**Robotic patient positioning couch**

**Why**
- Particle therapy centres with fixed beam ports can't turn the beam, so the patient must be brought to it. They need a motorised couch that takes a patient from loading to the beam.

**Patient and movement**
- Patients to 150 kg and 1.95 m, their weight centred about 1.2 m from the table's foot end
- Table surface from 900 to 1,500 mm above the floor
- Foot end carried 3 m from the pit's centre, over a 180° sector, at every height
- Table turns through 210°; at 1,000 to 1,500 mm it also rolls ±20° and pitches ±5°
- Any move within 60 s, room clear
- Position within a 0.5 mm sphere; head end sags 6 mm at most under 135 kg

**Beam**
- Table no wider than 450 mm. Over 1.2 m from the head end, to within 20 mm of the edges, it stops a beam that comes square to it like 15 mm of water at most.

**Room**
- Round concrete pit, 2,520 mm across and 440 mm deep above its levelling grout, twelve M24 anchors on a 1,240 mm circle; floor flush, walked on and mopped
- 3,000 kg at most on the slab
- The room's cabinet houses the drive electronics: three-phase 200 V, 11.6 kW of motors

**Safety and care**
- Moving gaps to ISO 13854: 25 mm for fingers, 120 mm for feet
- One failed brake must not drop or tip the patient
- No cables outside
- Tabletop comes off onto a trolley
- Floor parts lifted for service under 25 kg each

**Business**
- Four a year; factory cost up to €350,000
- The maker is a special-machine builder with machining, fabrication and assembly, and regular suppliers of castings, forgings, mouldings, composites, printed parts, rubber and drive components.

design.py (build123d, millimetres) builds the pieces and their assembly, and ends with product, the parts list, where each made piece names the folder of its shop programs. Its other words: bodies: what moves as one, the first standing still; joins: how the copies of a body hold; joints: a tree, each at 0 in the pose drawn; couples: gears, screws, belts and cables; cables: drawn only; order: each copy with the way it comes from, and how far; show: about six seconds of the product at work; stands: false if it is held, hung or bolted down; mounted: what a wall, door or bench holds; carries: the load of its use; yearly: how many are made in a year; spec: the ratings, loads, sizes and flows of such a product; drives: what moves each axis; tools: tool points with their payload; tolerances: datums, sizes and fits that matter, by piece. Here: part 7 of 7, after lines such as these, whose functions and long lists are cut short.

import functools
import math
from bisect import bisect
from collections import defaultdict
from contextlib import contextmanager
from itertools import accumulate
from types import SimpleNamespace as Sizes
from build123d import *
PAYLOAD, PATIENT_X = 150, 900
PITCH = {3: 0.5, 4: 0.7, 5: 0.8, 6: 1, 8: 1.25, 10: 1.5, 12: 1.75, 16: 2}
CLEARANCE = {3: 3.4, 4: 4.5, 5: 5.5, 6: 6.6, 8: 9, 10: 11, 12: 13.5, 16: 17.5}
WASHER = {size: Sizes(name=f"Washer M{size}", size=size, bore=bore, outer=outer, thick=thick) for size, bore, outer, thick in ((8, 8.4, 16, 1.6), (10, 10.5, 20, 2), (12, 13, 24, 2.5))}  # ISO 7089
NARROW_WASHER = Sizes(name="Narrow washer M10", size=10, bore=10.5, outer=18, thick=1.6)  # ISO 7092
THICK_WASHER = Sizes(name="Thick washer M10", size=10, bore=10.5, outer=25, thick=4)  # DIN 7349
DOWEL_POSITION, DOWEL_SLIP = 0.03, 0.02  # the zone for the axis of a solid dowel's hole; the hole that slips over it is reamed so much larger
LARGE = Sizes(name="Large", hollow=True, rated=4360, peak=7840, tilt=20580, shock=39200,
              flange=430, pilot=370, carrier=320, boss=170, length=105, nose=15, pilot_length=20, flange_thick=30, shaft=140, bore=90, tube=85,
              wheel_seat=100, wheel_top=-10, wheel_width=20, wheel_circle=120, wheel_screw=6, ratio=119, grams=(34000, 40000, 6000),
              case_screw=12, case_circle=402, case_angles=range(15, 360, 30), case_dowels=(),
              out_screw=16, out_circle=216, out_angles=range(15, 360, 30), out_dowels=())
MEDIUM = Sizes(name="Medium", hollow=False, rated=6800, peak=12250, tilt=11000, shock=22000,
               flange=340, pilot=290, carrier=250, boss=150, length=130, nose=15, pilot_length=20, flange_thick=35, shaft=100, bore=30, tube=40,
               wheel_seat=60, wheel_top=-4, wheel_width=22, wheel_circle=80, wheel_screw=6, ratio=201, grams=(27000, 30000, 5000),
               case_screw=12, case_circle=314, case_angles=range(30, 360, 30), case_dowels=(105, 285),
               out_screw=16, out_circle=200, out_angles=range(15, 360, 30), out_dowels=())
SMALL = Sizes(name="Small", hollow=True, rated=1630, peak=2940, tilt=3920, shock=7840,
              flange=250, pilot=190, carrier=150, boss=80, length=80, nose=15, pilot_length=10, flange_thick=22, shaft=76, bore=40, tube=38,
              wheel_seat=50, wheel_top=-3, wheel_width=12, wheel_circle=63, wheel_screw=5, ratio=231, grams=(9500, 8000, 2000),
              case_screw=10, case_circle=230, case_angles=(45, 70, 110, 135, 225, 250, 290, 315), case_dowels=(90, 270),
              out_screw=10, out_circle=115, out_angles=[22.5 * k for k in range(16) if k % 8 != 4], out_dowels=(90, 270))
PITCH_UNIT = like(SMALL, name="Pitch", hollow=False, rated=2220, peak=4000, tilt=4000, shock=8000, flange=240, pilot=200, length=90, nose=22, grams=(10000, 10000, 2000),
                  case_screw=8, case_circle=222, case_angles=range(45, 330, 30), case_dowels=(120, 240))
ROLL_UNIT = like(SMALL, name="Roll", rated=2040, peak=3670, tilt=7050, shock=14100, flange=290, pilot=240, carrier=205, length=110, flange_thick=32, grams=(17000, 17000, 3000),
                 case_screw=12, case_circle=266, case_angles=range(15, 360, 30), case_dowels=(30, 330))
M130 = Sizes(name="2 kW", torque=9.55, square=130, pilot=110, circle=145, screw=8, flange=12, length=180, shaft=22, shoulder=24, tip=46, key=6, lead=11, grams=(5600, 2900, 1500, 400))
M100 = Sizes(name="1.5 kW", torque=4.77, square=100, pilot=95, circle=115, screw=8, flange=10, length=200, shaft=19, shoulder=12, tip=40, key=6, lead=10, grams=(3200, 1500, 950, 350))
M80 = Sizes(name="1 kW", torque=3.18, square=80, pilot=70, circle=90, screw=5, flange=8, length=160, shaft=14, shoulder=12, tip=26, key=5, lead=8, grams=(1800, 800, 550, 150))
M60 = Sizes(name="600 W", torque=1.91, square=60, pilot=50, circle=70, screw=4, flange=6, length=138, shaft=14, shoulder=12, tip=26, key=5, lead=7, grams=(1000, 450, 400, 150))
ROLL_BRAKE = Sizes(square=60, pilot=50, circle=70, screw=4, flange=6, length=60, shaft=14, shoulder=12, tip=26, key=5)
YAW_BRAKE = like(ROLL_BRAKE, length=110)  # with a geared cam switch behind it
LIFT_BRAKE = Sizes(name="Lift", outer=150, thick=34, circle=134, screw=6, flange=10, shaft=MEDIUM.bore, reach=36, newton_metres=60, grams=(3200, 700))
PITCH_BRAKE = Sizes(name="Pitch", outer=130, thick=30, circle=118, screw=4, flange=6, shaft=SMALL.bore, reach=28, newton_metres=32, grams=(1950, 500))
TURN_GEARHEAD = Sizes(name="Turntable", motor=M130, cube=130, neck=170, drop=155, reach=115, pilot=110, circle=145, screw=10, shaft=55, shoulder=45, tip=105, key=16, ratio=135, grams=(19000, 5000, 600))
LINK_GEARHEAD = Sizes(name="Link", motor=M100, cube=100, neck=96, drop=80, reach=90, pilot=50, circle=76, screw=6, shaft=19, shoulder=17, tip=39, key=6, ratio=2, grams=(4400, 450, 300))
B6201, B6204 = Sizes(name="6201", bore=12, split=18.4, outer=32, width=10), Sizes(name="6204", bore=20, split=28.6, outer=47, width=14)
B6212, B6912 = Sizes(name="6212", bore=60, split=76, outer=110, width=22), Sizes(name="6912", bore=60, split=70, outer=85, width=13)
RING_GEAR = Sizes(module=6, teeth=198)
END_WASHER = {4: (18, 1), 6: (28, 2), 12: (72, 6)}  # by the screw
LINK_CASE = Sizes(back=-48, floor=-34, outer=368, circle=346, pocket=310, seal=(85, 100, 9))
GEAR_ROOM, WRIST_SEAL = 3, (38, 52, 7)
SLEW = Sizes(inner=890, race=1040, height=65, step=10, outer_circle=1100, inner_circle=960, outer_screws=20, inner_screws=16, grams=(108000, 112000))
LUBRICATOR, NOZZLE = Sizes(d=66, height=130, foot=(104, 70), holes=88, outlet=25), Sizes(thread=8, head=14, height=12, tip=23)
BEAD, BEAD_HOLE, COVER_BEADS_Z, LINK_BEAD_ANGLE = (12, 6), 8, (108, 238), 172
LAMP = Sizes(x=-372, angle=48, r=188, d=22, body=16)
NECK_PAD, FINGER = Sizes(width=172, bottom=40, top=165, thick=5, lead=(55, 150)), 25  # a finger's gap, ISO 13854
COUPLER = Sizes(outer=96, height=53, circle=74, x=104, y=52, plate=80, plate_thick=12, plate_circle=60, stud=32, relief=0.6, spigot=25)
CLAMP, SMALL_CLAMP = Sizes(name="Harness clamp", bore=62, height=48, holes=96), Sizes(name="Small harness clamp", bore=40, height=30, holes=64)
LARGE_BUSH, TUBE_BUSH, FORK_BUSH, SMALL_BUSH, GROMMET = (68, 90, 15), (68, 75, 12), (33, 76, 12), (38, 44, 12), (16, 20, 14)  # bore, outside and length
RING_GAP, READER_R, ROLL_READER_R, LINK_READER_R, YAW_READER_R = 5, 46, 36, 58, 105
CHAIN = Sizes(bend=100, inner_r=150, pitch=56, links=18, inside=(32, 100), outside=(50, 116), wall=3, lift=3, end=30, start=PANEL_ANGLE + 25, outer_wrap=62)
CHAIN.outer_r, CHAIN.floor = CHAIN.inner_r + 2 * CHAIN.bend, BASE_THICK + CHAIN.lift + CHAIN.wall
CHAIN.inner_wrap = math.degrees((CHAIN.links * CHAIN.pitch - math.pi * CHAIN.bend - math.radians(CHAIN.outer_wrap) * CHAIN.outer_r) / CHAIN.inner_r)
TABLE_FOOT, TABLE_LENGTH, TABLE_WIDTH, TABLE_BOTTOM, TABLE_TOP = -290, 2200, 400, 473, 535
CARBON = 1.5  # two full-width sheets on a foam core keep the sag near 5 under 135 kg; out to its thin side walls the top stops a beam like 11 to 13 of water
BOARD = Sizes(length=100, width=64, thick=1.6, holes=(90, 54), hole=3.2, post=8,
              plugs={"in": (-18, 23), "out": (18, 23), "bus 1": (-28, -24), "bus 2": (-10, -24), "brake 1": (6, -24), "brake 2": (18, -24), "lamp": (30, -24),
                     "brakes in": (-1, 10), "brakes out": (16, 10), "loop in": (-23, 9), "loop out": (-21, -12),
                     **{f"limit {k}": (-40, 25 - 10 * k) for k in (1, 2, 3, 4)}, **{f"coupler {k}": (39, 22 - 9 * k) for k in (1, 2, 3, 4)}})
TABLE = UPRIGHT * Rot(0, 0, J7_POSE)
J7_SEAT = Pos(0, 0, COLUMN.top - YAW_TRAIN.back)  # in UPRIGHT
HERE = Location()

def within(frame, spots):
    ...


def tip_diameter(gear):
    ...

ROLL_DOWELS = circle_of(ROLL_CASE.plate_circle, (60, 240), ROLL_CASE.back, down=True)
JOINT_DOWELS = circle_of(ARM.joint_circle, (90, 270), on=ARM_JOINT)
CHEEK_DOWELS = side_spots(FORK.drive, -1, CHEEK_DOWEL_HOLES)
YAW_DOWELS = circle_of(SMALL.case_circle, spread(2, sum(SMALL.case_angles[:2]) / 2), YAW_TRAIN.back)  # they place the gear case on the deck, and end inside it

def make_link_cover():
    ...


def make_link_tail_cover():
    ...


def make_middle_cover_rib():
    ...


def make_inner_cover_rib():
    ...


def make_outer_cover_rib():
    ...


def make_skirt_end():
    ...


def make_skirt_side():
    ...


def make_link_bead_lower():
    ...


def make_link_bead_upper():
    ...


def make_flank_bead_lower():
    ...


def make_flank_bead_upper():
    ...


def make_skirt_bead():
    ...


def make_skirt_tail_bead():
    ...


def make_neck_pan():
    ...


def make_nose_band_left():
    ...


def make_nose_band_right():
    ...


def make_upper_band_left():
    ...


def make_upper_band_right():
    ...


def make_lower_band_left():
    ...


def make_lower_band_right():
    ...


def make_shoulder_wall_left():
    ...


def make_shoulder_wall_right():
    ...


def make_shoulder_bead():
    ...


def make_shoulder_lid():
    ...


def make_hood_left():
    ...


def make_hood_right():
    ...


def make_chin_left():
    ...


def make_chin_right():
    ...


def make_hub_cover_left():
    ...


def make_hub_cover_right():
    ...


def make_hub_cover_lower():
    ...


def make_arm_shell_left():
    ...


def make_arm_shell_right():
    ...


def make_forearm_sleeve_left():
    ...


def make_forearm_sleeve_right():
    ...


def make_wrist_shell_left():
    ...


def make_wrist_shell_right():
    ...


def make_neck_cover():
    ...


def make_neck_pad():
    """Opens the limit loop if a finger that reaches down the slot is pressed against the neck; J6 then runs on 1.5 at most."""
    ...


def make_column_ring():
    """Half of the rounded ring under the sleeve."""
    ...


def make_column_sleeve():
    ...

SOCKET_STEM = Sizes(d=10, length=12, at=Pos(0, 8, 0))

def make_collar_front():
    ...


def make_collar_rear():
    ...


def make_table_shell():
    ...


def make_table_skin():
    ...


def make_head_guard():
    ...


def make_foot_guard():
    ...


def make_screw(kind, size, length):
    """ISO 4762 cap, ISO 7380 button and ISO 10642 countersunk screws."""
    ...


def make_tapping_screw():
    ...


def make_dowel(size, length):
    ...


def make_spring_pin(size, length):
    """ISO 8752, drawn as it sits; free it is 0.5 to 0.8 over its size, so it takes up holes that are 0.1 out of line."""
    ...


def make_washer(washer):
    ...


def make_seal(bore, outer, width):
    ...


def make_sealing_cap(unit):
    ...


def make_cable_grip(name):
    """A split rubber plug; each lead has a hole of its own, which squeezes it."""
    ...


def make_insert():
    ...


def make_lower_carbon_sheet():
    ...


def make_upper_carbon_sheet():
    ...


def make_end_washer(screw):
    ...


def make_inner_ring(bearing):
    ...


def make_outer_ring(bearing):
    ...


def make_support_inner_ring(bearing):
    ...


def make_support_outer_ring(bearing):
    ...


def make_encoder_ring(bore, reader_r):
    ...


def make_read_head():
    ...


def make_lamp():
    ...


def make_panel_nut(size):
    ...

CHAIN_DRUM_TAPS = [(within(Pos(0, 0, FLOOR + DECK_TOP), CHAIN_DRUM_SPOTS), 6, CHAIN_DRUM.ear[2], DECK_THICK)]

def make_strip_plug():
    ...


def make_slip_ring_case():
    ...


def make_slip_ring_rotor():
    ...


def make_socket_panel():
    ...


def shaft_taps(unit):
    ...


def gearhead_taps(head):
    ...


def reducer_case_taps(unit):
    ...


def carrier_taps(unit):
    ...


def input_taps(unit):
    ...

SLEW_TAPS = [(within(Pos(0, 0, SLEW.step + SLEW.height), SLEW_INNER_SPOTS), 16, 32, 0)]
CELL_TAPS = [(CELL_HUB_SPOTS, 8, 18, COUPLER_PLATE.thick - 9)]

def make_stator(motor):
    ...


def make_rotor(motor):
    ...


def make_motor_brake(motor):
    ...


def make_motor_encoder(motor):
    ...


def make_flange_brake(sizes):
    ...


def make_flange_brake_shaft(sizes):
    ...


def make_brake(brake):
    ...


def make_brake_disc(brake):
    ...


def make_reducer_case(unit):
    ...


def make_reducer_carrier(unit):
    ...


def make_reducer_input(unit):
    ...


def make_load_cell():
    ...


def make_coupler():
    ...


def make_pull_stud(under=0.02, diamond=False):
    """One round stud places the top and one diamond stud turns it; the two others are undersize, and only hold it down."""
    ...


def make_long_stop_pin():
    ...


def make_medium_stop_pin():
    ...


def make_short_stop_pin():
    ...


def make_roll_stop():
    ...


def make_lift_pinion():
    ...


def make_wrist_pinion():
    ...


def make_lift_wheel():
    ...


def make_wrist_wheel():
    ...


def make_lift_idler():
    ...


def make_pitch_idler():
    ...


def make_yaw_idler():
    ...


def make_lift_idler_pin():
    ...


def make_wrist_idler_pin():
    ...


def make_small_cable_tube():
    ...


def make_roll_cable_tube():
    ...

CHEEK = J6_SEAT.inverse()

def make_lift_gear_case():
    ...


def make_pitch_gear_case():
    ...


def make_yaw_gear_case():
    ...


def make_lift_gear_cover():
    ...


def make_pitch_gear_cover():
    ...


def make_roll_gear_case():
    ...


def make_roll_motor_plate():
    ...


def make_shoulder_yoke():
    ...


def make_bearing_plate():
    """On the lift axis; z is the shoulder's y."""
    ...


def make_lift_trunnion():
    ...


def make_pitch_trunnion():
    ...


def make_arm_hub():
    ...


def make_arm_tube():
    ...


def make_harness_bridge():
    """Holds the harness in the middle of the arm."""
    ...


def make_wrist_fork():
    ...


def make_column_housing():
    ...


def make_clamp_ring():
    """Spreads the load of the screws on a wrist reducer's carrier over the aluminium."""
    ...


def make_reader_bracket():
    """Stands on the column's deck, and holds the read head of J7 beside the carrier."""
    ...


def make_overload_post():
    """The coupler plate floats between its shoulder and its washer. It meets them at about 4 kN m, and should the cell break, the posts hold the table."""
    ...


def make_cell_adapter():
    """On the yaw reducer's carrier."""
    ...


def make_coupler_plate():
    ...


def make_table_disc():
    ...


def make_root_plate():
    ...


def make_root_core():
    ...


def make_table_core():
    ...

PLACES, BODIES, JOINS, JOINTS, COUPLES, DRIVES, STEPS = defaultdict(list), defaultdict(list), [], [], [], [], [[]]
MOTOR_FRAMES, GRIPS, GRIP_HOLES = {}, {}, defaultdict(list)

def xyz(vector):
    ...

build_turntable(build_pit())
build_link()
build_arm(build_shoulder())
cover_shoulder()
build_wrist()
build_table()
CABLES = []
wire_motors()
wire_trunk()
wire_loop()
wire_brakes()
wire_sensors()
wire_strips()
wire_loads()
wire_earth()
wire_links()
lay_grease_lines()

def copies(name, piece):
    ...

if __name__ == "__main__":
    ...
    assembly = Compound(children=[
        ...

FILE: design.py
        *copies("Arm cable grip", make_cable_grip("Arm cable grip")),  # Arm cable grip
        *copies("Fork cable grip", make_cable_grip("Fork cable grip")),  # Fork cable grip

        *copies("Column cable grip", make_cable_grip("Column cable grip")),  # Column cable grip
        *copies("Strip plug", make_strip_plug()),  # Strip plug
        *copies("Skirt side", make_skirt_side()),  # Skirt side
        *copies("Skirt end", make_skirt_end()),  # Skirt end
        *copies("Link cover", make_link_cover()),  # Link cover
        *copies("Middle cover rib", make_middle_cover_rib()),  # Middle cover rib
        *copies("Inner cover rib", make_inner_cover_rib()),  # Inner cover rib
        *copies("Outer cover rib", make_outer_cover_rib()),  # Outer cover rib
        *copies("Link tail cover", make_link_tail_cover()),  # Link tail cover
        *copies("Link bead lower", make_link_bead_lower()),  # Link bead lower
        *copies("Link bead upper", make_link_bead_upper()),  # Link bead upper
        *copies("Flank bead lower", make_flank_bead_lower()),  # Flank bead lower
        *copies("Flank bead upper", make_flank_bead_upper()),  # Flank bead upper
        *copies("Skirt bead", make_skirt_bead()),  # Skirt bead
        *copies("Skirt tail bead", make_skirt_tail_bead()),  # Skirt tail bead
        *copies("Shoulder yoke", make_shoulder_yoke()),  # Shoulder yoke
        *copies("Neck pan", make_neck_pan()),  # Neck pan
        *copies("Lift gear case", make_lift_gear_case()),  # Lift gear case
        *copies("Lift idler pin", make_lift_idler_pin()),  # Lift idler pin
        *copies("Lift idler", make_lift_idler()),  # Lift idler
        *copies("Bearing 6204 inner ring", make_inner_ring(B6204)),  # Bearing 6204 inner ring
        *copies("Bearing 6204 outer ring", make_outer_ring(B6204)),  # Bearing 6204 outer ring
        *copies("Medium reducer case", make_reducer_case(MEDIUM)),  # Medium reducer case
        *copies("Medium reducer carrier", make_reducer_carrier(MEDIUM)),  # Medium reducer carrier
        *copies("Medium reducer input", make_reducer_input(MEDIUM)),  # Medium reducer input
        *copies("Sealing cap 40", make_sealing_cap(MEDIUM)),  # Sealing cap 40
        *copies("Lift wheel", make_lift_wheel()),  # Lift wheel
        *copies("Lift pinion", make_lift_pinion()),  # Lift pinion
        *copies("Lift gear cover", make_lift_gear_cover()),  # Lift gear cover
        *copies("Lift brake", make_brake(LIFT_BRAKE)),  # Lift brake
        *copies("Lift brake disc", make_brake_disc(LIFT_BRAKE)),  # Lift brake disc
        *copies("Arm hub", make_arm_hub()),  # Arm hub
        *copies("Arm tube", make_arm_tube()),  # Arm tube
        *copies("Harness bridge", make_harness_bridge()),  # Harness bridge
        *copies("Roll gear case", make_roll_gear_case()),  # Roll gear case
        *copies("Roll reducer case", make_reducer_case(ROLL_UNIT)),  # Roll reducer case
        *copies("Roll reducer carrier", make_reducer_carrier(ROLL_UNIT)),  # Roll reducer carrier
        *copies("Roll reducer input", make_reducer_input(ROLL_UNIT)),  # Roll reducer input
        *copies("Pitch reducer case", make_reducer_case(PITCH_UNIT)),  # Pitch reducer case
        *copies("Pitch reducer carrier", make_reducer_carrier(PITCH_UNIT)),  # Pitch reducer carrier
        *copies("Pitch reducer input", make_reducer_input(PITCH_UNIT)),  # Pitch reducer input
        *copies("Roll cable tube", make_roll_cable_tube()),  # Roll cable tube
        *copies("Small reducer case", make_reducer_case(SMALL)),  # Small reducer case
        *copies("Small reducer carrier", make_reducer_carrier(SMALL)),  # Small reducer carrier
        *copies("Small reducer input", make_reducer_input(SMALL)),  # Small reducer input
        *copies("Small cable tube", make_small_cable_tube()),  # Small cable tube
        *copies("Wrist wheel", make_wrist_wheel()),  # Wrist wheel
        *copies("Roll stop", make_roll_stop()),  # Roll stop
        *copies("Roll motor plate", make_roll_motor_plate()),  # Roll motor plate
        *copies("Shaft seal 38", make_seal(*WRIST_SEAL)),  # Shaft seal 38
        *copies("Encoder ring 38", make_encoder_ring(SMALL.tube, ROLL_READER_R)),  # Encoder ring 38
        *copies("Read head", make_read_head()),  # Read head
        *copies("Motor 80 stator", make_stator(M80)),  # Motor 80 stator
        *copies("Motor 80 rotor", make_rotor(M80)),  # Motor 80 rotor
        *copies("Motor 80 brake", make_motor_brake(M80)),  # Motor 80 brake
        *copies("Motor 80 encoder", make_motor_encoder(M80)),  # Motor 80 encoder
        *copies("Wrist pinion", make_wrist_pinion()),  # Wrist pinion
        *copies("End washer M4", make_end_washer(4)),  # End washer M4
        *copies("Roll brake", make_flange_brake(ROLL_BRAKE)),  # Roll brake
        *copies("Roll brake shaft", make_flange_brake_shaft(ROLL_BRAKE)),  # Roll brake shaft
        *copies("Yaw brake", make_flange_brake(YAW_BRAKE)),  # Yaw brake
        *copies("Yaw brake shaft", make_flange_brake_shaft(YAW_BRAKE)),  # Yaw brake shaft
        *copies("Arm shell left", make_arm_shell_left()),  # Arm shell left
        *copies("Arm shell right", make_arm_shell_right()),  # Arm shell right
        *copies("Hub cover lower", make_hub_cover_lower()),  # Hub cover lower
        *copies("Lift trunnion", make_lift_trunnion()),  # Lift trunnion
        *copies("Long stop pin", make_long_stop_pin()),  # Long stop pin
        *copies("Medium stop pin", make_medium_stop_pin()),  # Medium stop pin
        *copies("Bearing plate", make_bearing_plate()),  # Bearing plate
        *copies("Bearing 6212 inner ring", make_support_inner_ring(B6212)),  # Bearing 6212 inner ring
        *copies("Bearing 6212 outer ring", make_support_outer_ring(B6212)),  # Bearing 6212 outer ring
        *copies("Encoder ring 60", make_encoder_ring(B6212.bore, READER_R)),  # Encoder ring 60
        *copies("Encoder ring 85", make_encoder_ring(LARGE.tube, LINK_READER_R)),  # Encoder ring 85
        *copies("Encoder ring 150", make_encoder_ring(SMALL.carrier, YAW_READER_R)),  # Encoder ring 150
        *copies("Shoulder wall left", make_shoulder_wall_left()),  # Shoulder wall left
        *copies("Nose band left", make_nose_band_left()),  # Nose band left
        *copies("Upper band left", make_upper_band_left()),  # Upper band left
        *copies("Lower band left", make_lower_band_left()),  # Lower band left
        *copies("Hood left", make_hood_left()),  # Hood left
        *copies("Chin left", make_chin_left()),  # Chin left
        *copies("Shoulder bead", make_shoulder_bead()),  # Shoulder bead
        *copies("Shoulder wall right", make_shoulder_wall_right()),  # Shoulder wall right
        *copies("Nose band right", make_nose_band_right()),  # Nose band right
        *copies("Upper band right", make_upper_band_right()),  # Upper band right
        *copies("Lower band right", make_lower_band_right()),  # Lower band right
        *copies("Hood right", make_hood_right()),  # Hood right
        *copies("Chin right", make_chin_right()),  # Chin right
        *copies("Hub cover left", make_hub_cover_left()),  # Hub cover left
        *copies("Hub cover right", make_hub_cover_right()),  # Hub cover right
        *copies("Shoulder lid", make_shoulder_lid()),  # Shoulder lid
        *copies("Wrist fork", make_wrist_fork()),  # Wrist fork
        *copies("Column housing", make_column_housing()),  # Column housing
        *copies("Neck cover", make_neck_cover()),  # Neck cover
        *copies("Neck pad", make_neck_pad()),  # Neck pad
        *copies("Reader bracket", make_reader_bracket()),  # Reader bracket
        *copies("Clamp ring", make_clamp_ring()),  # Clamp ring
        *copies("Column ring", make_column_ring()),  # Column ring
        *copies("Yaw gear case", make_yaw_gear_case()),  # Yaw gear case
        *copies("Wrist idler pin", make_wrist_idler_pin()),  # Wrist idler pin
        *copies("Yaw idler", make_yaw_idler()),  # Yaw idler
        *copies("Bearing 6201 inner ring", make_inner_ring(B6201)),  # Bearing 6201 inner ring
        *copies("Bearing 6201 outer ring", make_outer_ring(B6201)),  # Bearing 6201 outer ring
        *copies("Motor 60 stator", make_stator(M60)),  # Motor 60 stator
        *copies("Motor 60 rotor", make_rotor(M60)),  # Motor 60 rotor
        *copies("Motor 60 brake", make_motor_brake(M60)),  # Motor 60 brake
        *copies("Motor 60 encoder", make_motor_encoder(M60)),  # Motor 60 encoder
        *copies("Column sleeve", make_column_sleeve()),  # Column sleeve
        *copies("Pitch gear case", make_pitch_gear_case()),  # Pitch gear case
        *copies("Pitch idler", make_pitch_idler()),  # Pitch idler
        *copies("Sealing cap 38", make_sealing_cap(PITCH_UNIT)),  # Sealing cap 38
        *copies("Pitch trunnion", make_pitch_trunnion()),  # Pitch trunnion
        *copies("Short stop pin", make_short_stop_pin()),  # Short stop pin
        *copies("Pitch gear cover", make_pitch_gear_cover()),  # Pitch gear cover
        *copies("Pitch brake", make_brake(PITCH_BRAKE)),  # Pitch brake
        *copies("Pitch brake disc", make_brake_disc(PITCH_BRAKE)),  # Pitch brake disc
        *copies("Bearing 6912 inner ring", make_support_inner_ring(B6912)),  # Bearing 6912 inner ring
        *copies("Bearing 6912 outer ring", make_support_outer_ring(B6912)),  # Bearing 6912 outer ring
        *copies("Forearm sleeve left", make_forearm_sleeve_left()),  # Forearm sleeve left
        *copies("Warning lamp", make_lamp()),  # Warning lamp
        *copies("Panel nut M16", make_panel_nut(LAMP.body)),  # Panel nut M16
        *copies("Wrist shell left", make_wrist_shell_left()),  # Wrist shell left
        *copies("Forearm sleeve right", make_forearm_sleeve_right()),  # Forearm sleeve right
        *copies("Wrist shell right", make_wrist_shell_right()),  # Wrist shell right
        *copies("Cell adapter", make_cell_adapter()),  # Cell adapter
        *copies("Load cell", make_load_cell()),  # Load cell
        *copies("Overload post", make_overload_post()),  # Overload post
        *copies("Slip ring case", make_slip_ring_case()),  # Slip ring case
        *copies("Slip ring rotor", make_slip_ring_rotor()),  # Slip ring rotor
        *copies("Coupler plate", make_coupler_plate()),  # Coupler plate
        *copies("Table coupler", make_coupler()),  # Table coupler
        *copies("Collar front", make_collar_front()),  # Collar front
        *copies("Socket panel", make_socket_panel()),  # Socket panel
        *copies("Panel nut M10", make_panel_nut(SOCKET_STEM.d)),  # Panel nut M10
        *copies("Collar rear", make_collar_rear()),  # Collar rear
        *copies("Table shell", make_table_shell()),  # Table shell
        *copies("Lower carbon sheet", make_lower_carbon_sheet()),  # Lower carbon sheet
        *copies("Upper carbon sheet", make_upper_carbon_sheet()),  # Upper carbon sheet
        *copies("Root plate", make_root_plate()),  # Root plate
        *copies("Root core", make_root_core()),  # Root core
        *copies("Table core", make_table_core()),  # Table core
        *copies("Table skin", make_table_skin()),  # Table skin
        *copies("Head guard", make_head_guard()),  # Head guard
        *copies("Foot guard", make_foot_guard()),  # Foot guard
        *copies("Table disc", make_table_disc()),  # Table disc
        *copies("Pull stud", make_pull_stud()),  # Pull stud
        *copies("Diamond stud", make_pull_stud(diamond=True)),  # Diamond stud
        *copies("Holding stud", make_pull_stud(COUPLER.relief)),  # Holding stud
        *copies("Insert", make_insert()),  # Insert
        *copies("Washer M8", make_washer(WASHER[8])),  # Washer M8
        *copies("Washer M10", make_washer(WASHER[10])),  # Washer M10
        *copies("Washer M12", make_washer(WASHER[12])),  # Washer M12
        *copies("Narrow washer M10", make_washer(NARROW_WASHER)),  # Narrow washer M10
        *copies("Thick washer M10", make_washer(THICK_WASHER)),  # Thick washer M10
        *copies("Button screw M4x10", make_screw("Button", 4, 10)),  # Button screw M4x10
        *copies("Button screw M4x12", make_screw("Button", 4, 12)),  # Button screw M4x12
        *copies("Button screw M5x10", make_screw("Button", 5, 10)),  # Button screw M5x10
        *copies("Button screw M5x16", make_screw("Button", 5, 16)),  # Button screw M5x16
        *copies("Button screw M6x14", make_screw("Button", 6, 14)),  # Button screw M6x14
        *copies("Cap screw M3x6", make_screw("Cap", 3, 6)),  # Cap screw M3x6
        *copies("Cap screw M3x10", make_screw("Cap", 3, 10)),  # Cap screw M3x10
        *copies("Cap screw M3x14", make_screw("Cap", 3, 14)),  # Cap screw M3x14
        *copies("Cap screw M3x25", make_screw("Cap", 3, 25)),  # Cap screw M3x25
        *copies("Cap screw M4x10", make_screw("Cap", 4, 10)),  # Cap screw M4x10
        *copies("Cap screw M4x12", make_screw("Cap", 4, 12)),  # Cap screw M4x12
        *copies("Cap screw M5x10", make_screw("Cap", 5, 10)),  # Cap screw M5x10
        *copies("Cap screw M5x14", make_screw("Cap", 5, 14)),  # Cap screw M5x14
        *copies("Cap screw M5x16", make_screw("Cap", 5, 16)),  # Cap screw M5x16
        *copies("Cap screw M5x25", make_screw("Cap", 5, 25)),  # Cap screw M5x25
        *copies("Cap screw M6x10", make_screw("Cap", 6, 10)),  # Cap screw M6x10
        *copies("Cap screw M6x12", make_screw("Cap", 6, 12)),  # Cap screw M6x12
        *copies("Cap screw M6x16", make_screw("Cap", 6, 16)),  # Cap screw M6x16
        *copies("Cap screw M6x20", make_screw("Cap", 6, 20)),  # Cap screw M6x20
        *copies("Cap screw M6x25", make_screw("Cap", 6, 25)),  # Cap screw M6x25
        *copies("Cap screw M6x40", make_screw("Cap", 6, 40)),  # Cap screw M6x40
        *copies("Cap screw M8x20", make_screw("Cap", 8, 20)),  # Cap screw M8x20
        *copies("Cap screw M8x25", make_screw("Cap", 8, 25)),  # Cap screw M8x25
        *copies("Cap screw M8x30", make_screw("Cap", 8, 30)),  # Cap screw M8x30
        *copies("Cap screw M8x35", make_screw("Cap", 8, 35)),  # Cap screw M8x35
        *copies("Cap screw M8x45", make_screw("Cap", 8, 45)),  # Cap screw M8x45
        *copies("Cap screw M8x55", make_screw("Cap", 8, 55)),  # Cap screw M8x55
        *copies("Cap screw M8x60", make_screw("Cap", 8, 60)),  # Cap screw M8x60
        *copies("Cap screw M10x35", make_screw("Cap", 10, 35)),  # Cap screw M10x35
        *copies("Cap screw M10x40", make_screw("Cap", 10, 40)),  # Cap screw M10x40
        *copies("Cap screw M10x50", make_screw("Cap", 10, 50)),  # Cap screw M10x50
        *copies("Cap screw M10x75", make_screw("Cap", 10, 75)),  # Cap screw M10x75
        *copies("Cap screw M10x90", make_screw("Cap", 10, 90)),  # Cap screw M10x90
        *copies("Cap screw M12x30", make_screw("Cap", 12, 30)),  # Cap screw M12x30
        *copies("Cap screw M12x35", make_screw("Cap", 12, 35)),  # Cap screw M12x35
        *copies("Cap screw M12x50", make_screw("Cap", 12, 50)),  # Cap screw M12x50
        *copies("Cap screw M12x70", make_screw("Cap", 12, 70)),  # Cap screw M12x70
        *copies("Cap screw M12x90", make_screw("Cap", 12, 90)),  # Cap screw M12x90
        *copies("Cap screw M12x100", make_screw("Cap", 12, 100)),  # Cap screw M12x100
        *copies("Cap screw M16x40", make_screw("Cap", 16, 40)),  # Cap screw M16x40
        *copies("Cap screw M16x45", make_screw("Cap", 16, 45)),  # Cap screw M16x45
        *copies("Cap screw M16x55", make_screw("Cap", 16, 55)),  # Cap screw M16x55
        *copies("Cap screw M16x70", make_screw("Cap", 16, 70)),  # Cap screw M16x70
        *copies("Countersunk screw M4x10", make_screw("Countersunk", 4, 10)),  # Countersunk screw M4x10
        *copies("Countersunk screw M4x20", make_screw("Countersunk", 4, 20)),  # Countersunk screw M4x20
        *copies("Countersunk screw M6x16", make_screw("Countersunk", 6, 16)),  # Countersunk screw M6x16
        *copies("Dowel 6x20", make_dowel(6, 20)),  # Dowel 6x20
        *copies("Dowel 8x80", make_dowel(8, 80)),  # Dowel 8x80
        *copies("Dowel 10x30", make_dowel(10, 30)),  # Dowel 10x30
        *copies("Dowel 12x60", make_dowel(12, 60)),  # Dowel 12x60
        *copies("Spring pin 8x30", make_spring_pin(8, 30)),  # Spring pin 8x30
        *copies("Spring pin 10x30", make_spring_pin(10, 30)),  # Spring pin 10x30
        *copies("Spring pin 10x40", make_spring_pin(10, 40)),  # Spring pin 10x40
        *copies("Spring pin 12x40", make_spring_pin(12, 40)),  # Spring pin 12x40
        *copies("Spring pin 12x70", make_spring_pin(12, 70)),  # Spring pin 12x70
        *copies("Tapping screw", make_tapping_screw()),  # Tapping screw
    ])

WHITE, GREY, FRAME_PAINT = "white paint", "#858b8f paint", "#4a5560 paint"
MADE = [  # material, finish, pieces
    ("structural steel S355", FRAME_PAINT, "Base plate, Pit rib, Seat ring, Stop gusset, Stop post, Connector plate, Pit wall, Curb, Deck, Turntable web, Cross web, Outrigger, Diagonal, Rim, Seam bar, Drive seat, Drive plate, "
                                           "Link floor, Link hub, Link web, Diaphragm, Bulkhead, Seat prop, Link roof, Cover post, Cover arm, Skirt post"),
    ("structural steel S355", "zinc steel", "Lift gear cover, Pitch gear cover, Harness bridge, Clamp ring"),
    ("mild steel S235", "zinc steel", "Harness trough, Reader bracket, Grip hanger, Grip bridge, Grip stand, Grip mast"),
    ("steel C45", "blackened steel", "Link stop, Roll stop, Lift idler pin, Wrist idler pin, Large cable tube, Small cable tube, Roll cable tube"),
    ("alloy steel 42CrMo4", "blackened steel", "Lift trunnion, Pitch trunnion, Link stop pin, Long stop pin, Medium stop pin, Short stop pin, Overload post"),
    ("case-hardening steel 16MnCr5", "steel", "Turntable pinion, Link pinion, Lift pinion, Wrist pinion, Link wheel, Lift wheel, Wrist wheel, Lift idler, Pitch idler, Yaw idler"),
    ("stainless steel 304", "#55585a paint", "Floor ring"),
    ("ductile iron", FRAME_PAINT, "Shoulder yoke, Arm hub, Arm tube"),
    ("aluminium A356", "aluminium", "Wrist fork, Column housing"),
    ("aluminium 6061-T6", "aluminium", "Link gear case, Lift gear case, Roll gear case, Roll motor plate, Pitch gear case, Yaw gear case, Bearing plate, Cell adapter, Coupler plate, Root plate, Grip shelf"),
    ("aluminium 6061-T6", WHITE, "Table disc"),
    ("aluminium 5052-H32", "aluminium", "Floor panel left, Floor panel right, Middle hatch, End hatch left, End hatch right"),
    ("aluminium 5052-H32", GREY, "Skirt end, Skirt side"),
    ("rubber", "#d0d3cf plastic", "Floor covering"),
    ("rubber NBR", "black rubber", "Wiper, Upstand"),
    ("ABS V0", "white plastic", "Middle cover rib, Inner cover rib, Outer cover rib"),
    ("ABS V0", WHITE, "Link cover, Link tail cover, Neck pan, Shoulder wall left, Shoulder wall right, Shoulder lid, Arm shell left, Arm shell right, Column sleeve, Head guard, Foot guard"),
    ("PA12", WHITE, "Hood left, Hood right, Chin left, Chin right, Hub cover left, Hub cover right, Hub cover lower, Forearm sleeve left, Forearm sleeve right, "
                    "Wrist shell left, Wrist shell right, Neck cover, Column ring"),
    ("PA12", GREY, "Nose band left, Nose band right, Upper band left, Upper band right, Lower band left, Lower band right, Collar front, Collar rear"),
    ("phenolic laminate", WHITE, "Table shell, Table skin"),
    ("foam", "#e8e2cc plastic", "Table core, Root core"),
    ("FR4", "green plastic", "Junction board"),
]
PIECES = {name: {"folder": name.lower().replace(" ", "_"), "material": material, "finish": finish} for material, finish, names in MADE for name in names.split(", ")}


def threads(taps, male=False):
    return [{"male": male, "d": size, "pitch": PITCH[size], "from": xyz((s * Pos(0, 0, -below)).position), "to": xyz((s * Pos(0, 0, -below - depth)).position)}
            for spots, size, depth, below in taps for s in spots]


def bought(name, sold_as, grams=None, finish="steel", material="steel", holes=()):
    PIECES[name] = {"bought": sold_as, "finish": finish, "material": material, **({"grams": grams} if grams else {}), **({"threads": list(holes)} if holes else {})}


for name in PLACES:
    kind, _, size = name.rpartition(" ")
    if standard := {"Cap screw": "ISO4762", "Button screw": "ISO7380", "Countersunk screw": "ISO10642", "Dowel": "ISO2338", "Washer": "ISO7089"}.get(kind):
        PIECES[name] = {"bought": f"{standard} {size}"}
    elif kind == "Spring pin":
        bought(name, f"heavy-duty slotted spring pin {size}, ISO 8752", material="spring steel")
for washer, standard in ((NARROW_WASHER, "ISO 7092"), (THICK_WASHER, "DIN 7349")):
    bought(washer.name, f"hardened washer {washer.bore} x {washer.outer} x {washer.thick}, 300 HV, {standard}")
PIECES.update({"Tapping screw": {"bought": "TAPPING 2.9x13"}, "Insert": {"bought": "INSERT M4x6"}})
for bearing in (B6201, B6204, B6212, B6912):
    for ring in ("inner", "outer"):
        bought(f"Bearing {bearing.name} {ring} ring", f"BEARING {bearing.name}" if bearing.bore < 25 else f"ball bearing {bearing.name}-2RS, {bearing.bore} x {bearing.outer} x {bearing.width}")
for size, (outer, thick) in END_WASHER.items():
    bought(f"End washer M{size}", f"shaft end washer {CLEARANCE[size]} x {outer} x {thick}")
for seal in (LINK_CASE.seal, WRIST_SEAL):
    bought(f"Shaft seal {seal[0]}", "radial shaft seal {} x {} x {}, DIN 3760".format(*seal), finish="black rubber", material="rubber NBR")
for motor in (M130, M100, M80, M60):
    for part, grams in zip(("stator", "rotor", "brake", "encoder"), motor.grams):
        bought(f"Motor {motor.square} {part}", f"AC servo motor 200 V {motor.name} {motor.torque} N m, with oil seal, thermal protector, 24 V brake and absolute encoder", grams,
               "steel" if part == "rotor" else "black paint", holes=threads(shaft_taps(motor)) if part == "rotor" else ())
for head in (TURN_GEARHEAD, LINK_GEARHEAD):
    for part, grams, taps in zip(("case", "output", "input"), head.grams, (gearhead_taps(head), shaft_taps(head), ())):
        bought(f"{head.name} gearhead {part}", f"right-angle {'planetary ' if head.ratio > 10 else 'bevel '}gearbox {head.ratio}:1", grams, holes=threads(taps))
for unit in (LARGE, MEDIUM, ROLL_UNIT, PITCH_UNIT, SMALL):
    sold_as = f"{'hollow ' * unit.hollow}cycloidal reducer {unit.flange} mm, {unit.ratio}:1, {unit.rated} N m rated, {unit.peak} N m peak, with main bearings for {unit.tilt} N m, and {unit.shock} N m for a moment"
    for part, grams, taps in zip(("case", "carrier", "input"), unit.grams, (reducer_case_taps(unit), carrier_taps(unit), input_taps(unit))):
        bought(f"{unit.name} reducer {part}", sold_as, grams, holes=threads(taps))
    if not unit.hollow:
        bought(f"Sealing cap {unit.tube}", f"bore sealing cap {unit.tube} x 7", finish="black rubber", material="rubber NBR")
for brake in (LIFT_BRAKE, PITCH_BRAKE):
    for part, grams in zip(("brake", "brake disc"), brake.grams):
        bought(f"{brake.name} {part}", f"spring-applied brake 24 V {brake.newton_metres} N m, with sealed stub shaft", grams)
for name, brake, extra, grams in (("Roll", ROLL_BRAKE, "", (700, 250)), ("Yaw", YAW_BRAKE, " and geared cam limit switch with two floating normally closed contacts", (1050, 350))):
    bought(f"{name} brake", f"spring-applied flange brake 24 V 4 N m, with sealed shaft{extra}", grams[0], "black paint")
    bought(f"{name} brake shaft", PIECES[f"{name} brake"]["bought"], grams[1], holes=threads(shaft_taps(brake)))
for ring, grams, taps in zip(("outer", "inner"), SLEW.grams, ((), SLEW_TAPS)):
    bought(f"Slewing {ring} ring", f"crossed-roller slewing bearing {tip_diameter(RING_GEAR)} mm with external gear, module {RING_GEAR.module}", grams, holes=threads(taps))
for bore in (SMALL.tube, B6212.bore, LARGE.tube, SMALL.carrier):
    bought(f"Encoder ring {bore}", f"absolute magnetic scale ring, bore {bore}", 2 * bore)
for bore, outer, _ in (LARGE_BUSH, TUBE_BUSH, SMALL_BUSH, GROMMET):
    bought(f"Cable bush {outer}", f"split rubber cable bush {bore} x {outer}", finish="black rubber", material="rubber EPDM")
for name, ((_, outer, _), _) in GRIPS.items():
    bought(name, f"split rubber strain-relief grommet {outer} for {len(GRIP_HOLES[name])} cables", finish="black rubber", material="rubber EPDM")
for name in ("Long seam seal", "Short seam seal"):
    bought(name, "rubber joint strip, cut to length", finish="#8d918e rubber", material="rubber EPDM")
for name in ("Link bead lower", "Link bead upper", "Flank bead lower", "Flank bead upper", "Skirt bead", "Skirt tail bead", "Shoulder bead"):
    bought(name, "self-adhesive pressure-sensitive safety strip {} x {}, 24 V, with two floating normally closed contact chains, cut to length".format(*BEAD), finish="white plastic", material="TPE")
bought("Neck pad", f"self-adhesive pressure-sensitive safety pad {NECK_PAD.thick} thick, 24 V, with two floating normally closed contacts", finish="white plastic", material="TPE")
for part, grams, taps in (("trough", 7400, ()), ("drum", 7100, CHAIN_DRUM_TAPS)):
    bought(f"Energy chain {part}", f"rotary energy chain R{CHAIN.bend} with reverse bend, {CHAIN.links} opening links of {CHAIN.pitch}, {CHAIN.inside[0]} x {CHAIN.inside[1]} inside, "
                                   "with its guide trough and drum, for 240 degrees", grams, "zinc steel", holes=threads(taps))
bought("Strip plug", "keyed four-pole plug and socket 24 V on a screw foot", 15, "black plastic", "plastic")
bought("Lubricator", "automatic lubricator, battery-driven, two outlets, with a grease cartridge for two years", 650, "#d8a018 plastic", "plastic")
bought("Grease nozzle", f"gear grease nozzle M{NOZZLE.thread} with push-in fitting", 20, "brass", "brass", threads([([HERE], NOZZLE.thread, NOZZLE.tip, 0)], male=True))
for name, grams in (("Slip ring case", 190), ("Slip ring rotor", 90)):
    bought(name, "capsule slip ring with twelve gold rings of 2 A and two earth rings of 20 A", grams, "aluminium", "aluminium")
for size, grams in ((LAMP.body, 3), (SOCKET_STEM.d, 2)):
    bought(f"Panel nut M{size}", f"panel nut M{size} x 1", grams, "brass", "brass", [{"male": False, "d": size, "pitch": 1, "from": [0, 0, 0], "to": [0, 0, -4]}])
bought("Earth lug", "upright ring terminal M5 for two 4 mm2 earth wires, with toothed washer", 5, "tin", "copper")
for name in ("Lower carbon sheet", "Upper carbon sheet"):
    bought(name, f"carbon-fibre sheet {CARBON}, fibres mostly lengthwise, cut to size", 1800, "black plastic", "carbon fibre")
bought("Read head", "absolute encoder read head 24 V 1 W, 20 bits a turn", 25, "black plastic", "plastic")
bought("Limit switch", "steel-sensing reed limit switch 24 V, with two floating normally closed contacts of 0.15 ohm", 25, "#d8a018 plastic", "brass", threads([([HERE], 6, 8, 0)], male=True))
bought("Block limit switch", "steel-sensing reed limit switch 24 V, front-sensing block 17 x 17 x 28, with two floating normally closed contacts of 0.15 ohm", 25, "#d8a018 plastic", "plastic")
bought("Board post", "hexagon spacer M3 x 8, male and female", 2, "brass", "brass", threads([([HERE], 3, 6, 0)], male=True) + threads([([Pos(0, 0, BOARD.post)], 3, 6.5, 0)]))
bought("Harness connector", "keyed power inlet connector 690 V 40 A, size 16 B with four motor modules, for the supply from the cabinet", 380, "grey plastic", "aluminium")
bought("Signal connector", "keyed inlet connector 250 V 10 A, size 16 B with 72 poles, for the encoders and the 24 V supply from the cabinet", 300, "grey plastic", "aluminium")
bought("Warning lamp", "red panel lamp 24 V 0.5 W, 16 mm", 12, "#c0281e plastic", "plastic", [{"male": True, "d": LAMP.body, "pitch": 1, "from": [0, 0, 0], "to": [0, 0, -22]}])
for clamp, grams in ((CLAMP, 70), (SMALL_CLAMP, 35)):
    bought(clamp.name, f"split cable clamp for a {clamp.bore} mm rubber insert", grams, "black plastic", "plastic")

bought("Socket panel", "three-way keyed socket panel 24 V with RS-485 node", 50, "#c8ccd0 plastic", "plastic",
       [{"male": True, "d": SOCKET_STEM.d, "pitch": 1, "from": xyz(SOCKET_STEM.at.position), "to": xyz((SOCKET_STEM.at * Pos(0, 0, -SOCKET_STEM.length)).position)}])
PIECES["Socket panel"]["inside"] = "black plastic"
bought("Load cell", "six-axis load cell 24 V 2 W, 5 kN and 3 kN m, safe to 150%", 7500, holes=threads(CELL_TAPS))
for name, grams in (("Table coupler", 2400), ("Pull stud", 600), ("Diamond stud", 600), ("Holding stud", 600)):
    bought(name, "spring-locked zero-point clamp 25 kN with its pull stud, 24 V 6 W release, and contacts for seated and locked", grams)

# Where no pilot centres two pieces, a pair of solid dowels places them. Both holes of a piece are reamed in one set-up, to a close position
PRESSED_DOWELS = {"Arm hub": JOINT_DOWELS, "Roll gear case": ROLL_DOWELS, "Wrist fork": CHEEK_DOWELS, "Column housing": within(J7_SEAT, YAW_DOWELS)}
SLIPPING_DOWELS = {"Arm tube": JOINT_DOWELS, "Roll motor plate": ROLL_DOWELS, "Pitch gear case": within(CHEEK, CHEEK_DOWELS), "Yaw gear case": YAW_DOWELS}
TOLERANCES = {name: {"features": [{"at": xyz((s * Pos(0, 0, inside)).position), "size": "H7", "position": DOWEL_POSITION} for s in spots]}
              for holes, inside in ((PRESSED_DOWELS, -5), (SLIPPING_DOWELS, 5)) for name, spots in holes.items()}

PATIENT = xyz((TABLE * Pos(PATIENT_X, 0, TABLE_TOP)).position)
product = {
    "name": "Seven-axis robotic treatment couch",
    "yearly": 4,
    "pieces": PIECES,
    "bodies": dict(BODIES),
    "joins": JOINS,
    "tolerances": TOLERANCES,
    "joints": sorted(JOINTS, key=lambda joint: (len(joint["name"]) > 2, joint["name"])),
    "couples": COUPLES,
    "drives": DRIVES,
    "tools": [{"on": "Table shell-1", "at": PATIENT, "payload_kg": PAYLOAD}],
    "carries": [{"on": ["Table skin-1"], "newtons": round(PAYLOAD * 9.81)}],
    # Rails, all from the cabinet through the three connectors in the pit:
    #   200 V three-phase from eight servo drives: both of J1 and J4 11 A, J2 and J3 9 A, J5 and J6 6 A, J7 4 A, and at most twice that at peak.
    #     Each motor's orange lead has its phases, earth and 24 V brake pair; its green lead has the encoder's 5 V and data.
    #     In the two power connectors each motor has a module with three 40 A and four 10 A contacts, for its own and its second brake;
    #     the third takes the encoders, the trunk and the limit loop.
    #   24 V 2 A along the black trunk (twelve cores of 0.34 mm2: two for plus, three for minus), from junction board to junction board,
    #   each with a 2 A fuse for its own ports. It carries 0.5 A, and 1.5 A while the couplers are released, and loses 0.7 V at most:
    #     turntable: read heads of J2 and J3;  shoulder: read heads of J4 and J5;  wrist: read heads of J6 and J7, warning lamp
    #     table, behind the slip ring: load cell, sockets for the breathing sensor and the call button, the four couplers
    #     Its other cores are the lamp line and two release lines (switched and fused in the cabinet), two locked lines and an RS-485 pair.
    #     The read heads see each joint's output, behind the gearing; a joint whose head and motor disagree is stopped.
    #   24 V for the second brakes along the grey lead, each on a pair of 0.75 mm2 from an output of its own in the cabinet:
    #     J4 1.5 A and J5 0.5 A at the shoulder's board, J6 1.2 A and J7 0.5 A at the wrist's. None loses more than 0.8 V in the robot.
    #   The limit loop, along the yellow screened lead, which carries no supply: two channels, each out through one floating contact of
    #   every device and back through an 8.2 k end resistor on the wrist's board. Its 3 mA lose under 0.1 V in the 24 contacts.
    #     turntable: limit switches of J1, J2 and J3, safety strips of the link
    #     shoulder: limit switches of J4 and J5, safety strips of both walls
    #     wrist: limit switches of J6, cam switch of J7, safety pad of the neck
    #     The cabinet's safety controller pulses each channel and measures its current, so a break, a short past the end resistor and a
    #     short to the other channel all trip it. Like the wall's stop buttons, it then cuts all drives and drops all brakes.
    #     The couch moves only while the pendant's switch is held. With staff inside its sweep the drives' safe speed limit is a fifth
    #     of full speed, at which the link stops within 3.5 mm, inside the travel of a strip.
    #   The couplers form two diagonal pairs, and either pair alone holds the loaded top. Each pair has its own release line, and its
    #   contacts in series on its own locked line: unless both report seated and locked, the couch only creeps at the trolley.
    #   Rescue: a battery in the cabinet runs the drives and brakes for ten minutes without mains, and a key switch with a
    #   hold-to-run button bridges the limit loop at creep speed, so that the patient can always be swung clear and lowered.
    #   Earth: the yellow-green wire from the connector to a lug on the pit frame and on every link.
    # Grease: a lubricator under the middle hatch feeds the slewing bearing and its ring gear through the two pale lines.
    # The cabinet has the mains breaker and the isolating transformer. The motors run for seconds and then stand on their
    # brakes; their heat goes into the frames and castings.
    # Every lead that crosses a joint is torsion-rated robot cable. At J1 it bends in the energy chain, and does not twist.
    # A lead is one line however many cores it has, and its plugs are left out
    "cables": CABLES,
    "order": STEPS[0],
    "stands": False,
    "mounted": ["Base plate-1"],
    "show": [{"move": {"J4": -14, "J6": -14}, "seconds": 1.2},
             {"move": {"J4": 12, "J6": 12, "J1": -20, "J2": 35, "J3": -35, "J7": 20}, "seconds": 2},
             {"move": {"J5": 15, "J7": -10}, "seconds": 1},
             {"move": {"J5": -15}, "seconds": 1},
             {"move": {"J1": 0, "J2": 0, "J3": 0, "J4": 0, "J5": 0, "J6": 0, "J7": 0}, "seconds": 1.8}],
    "spec": {"grams": 2_300_000, "volts": 200, "watts": 11600},
}
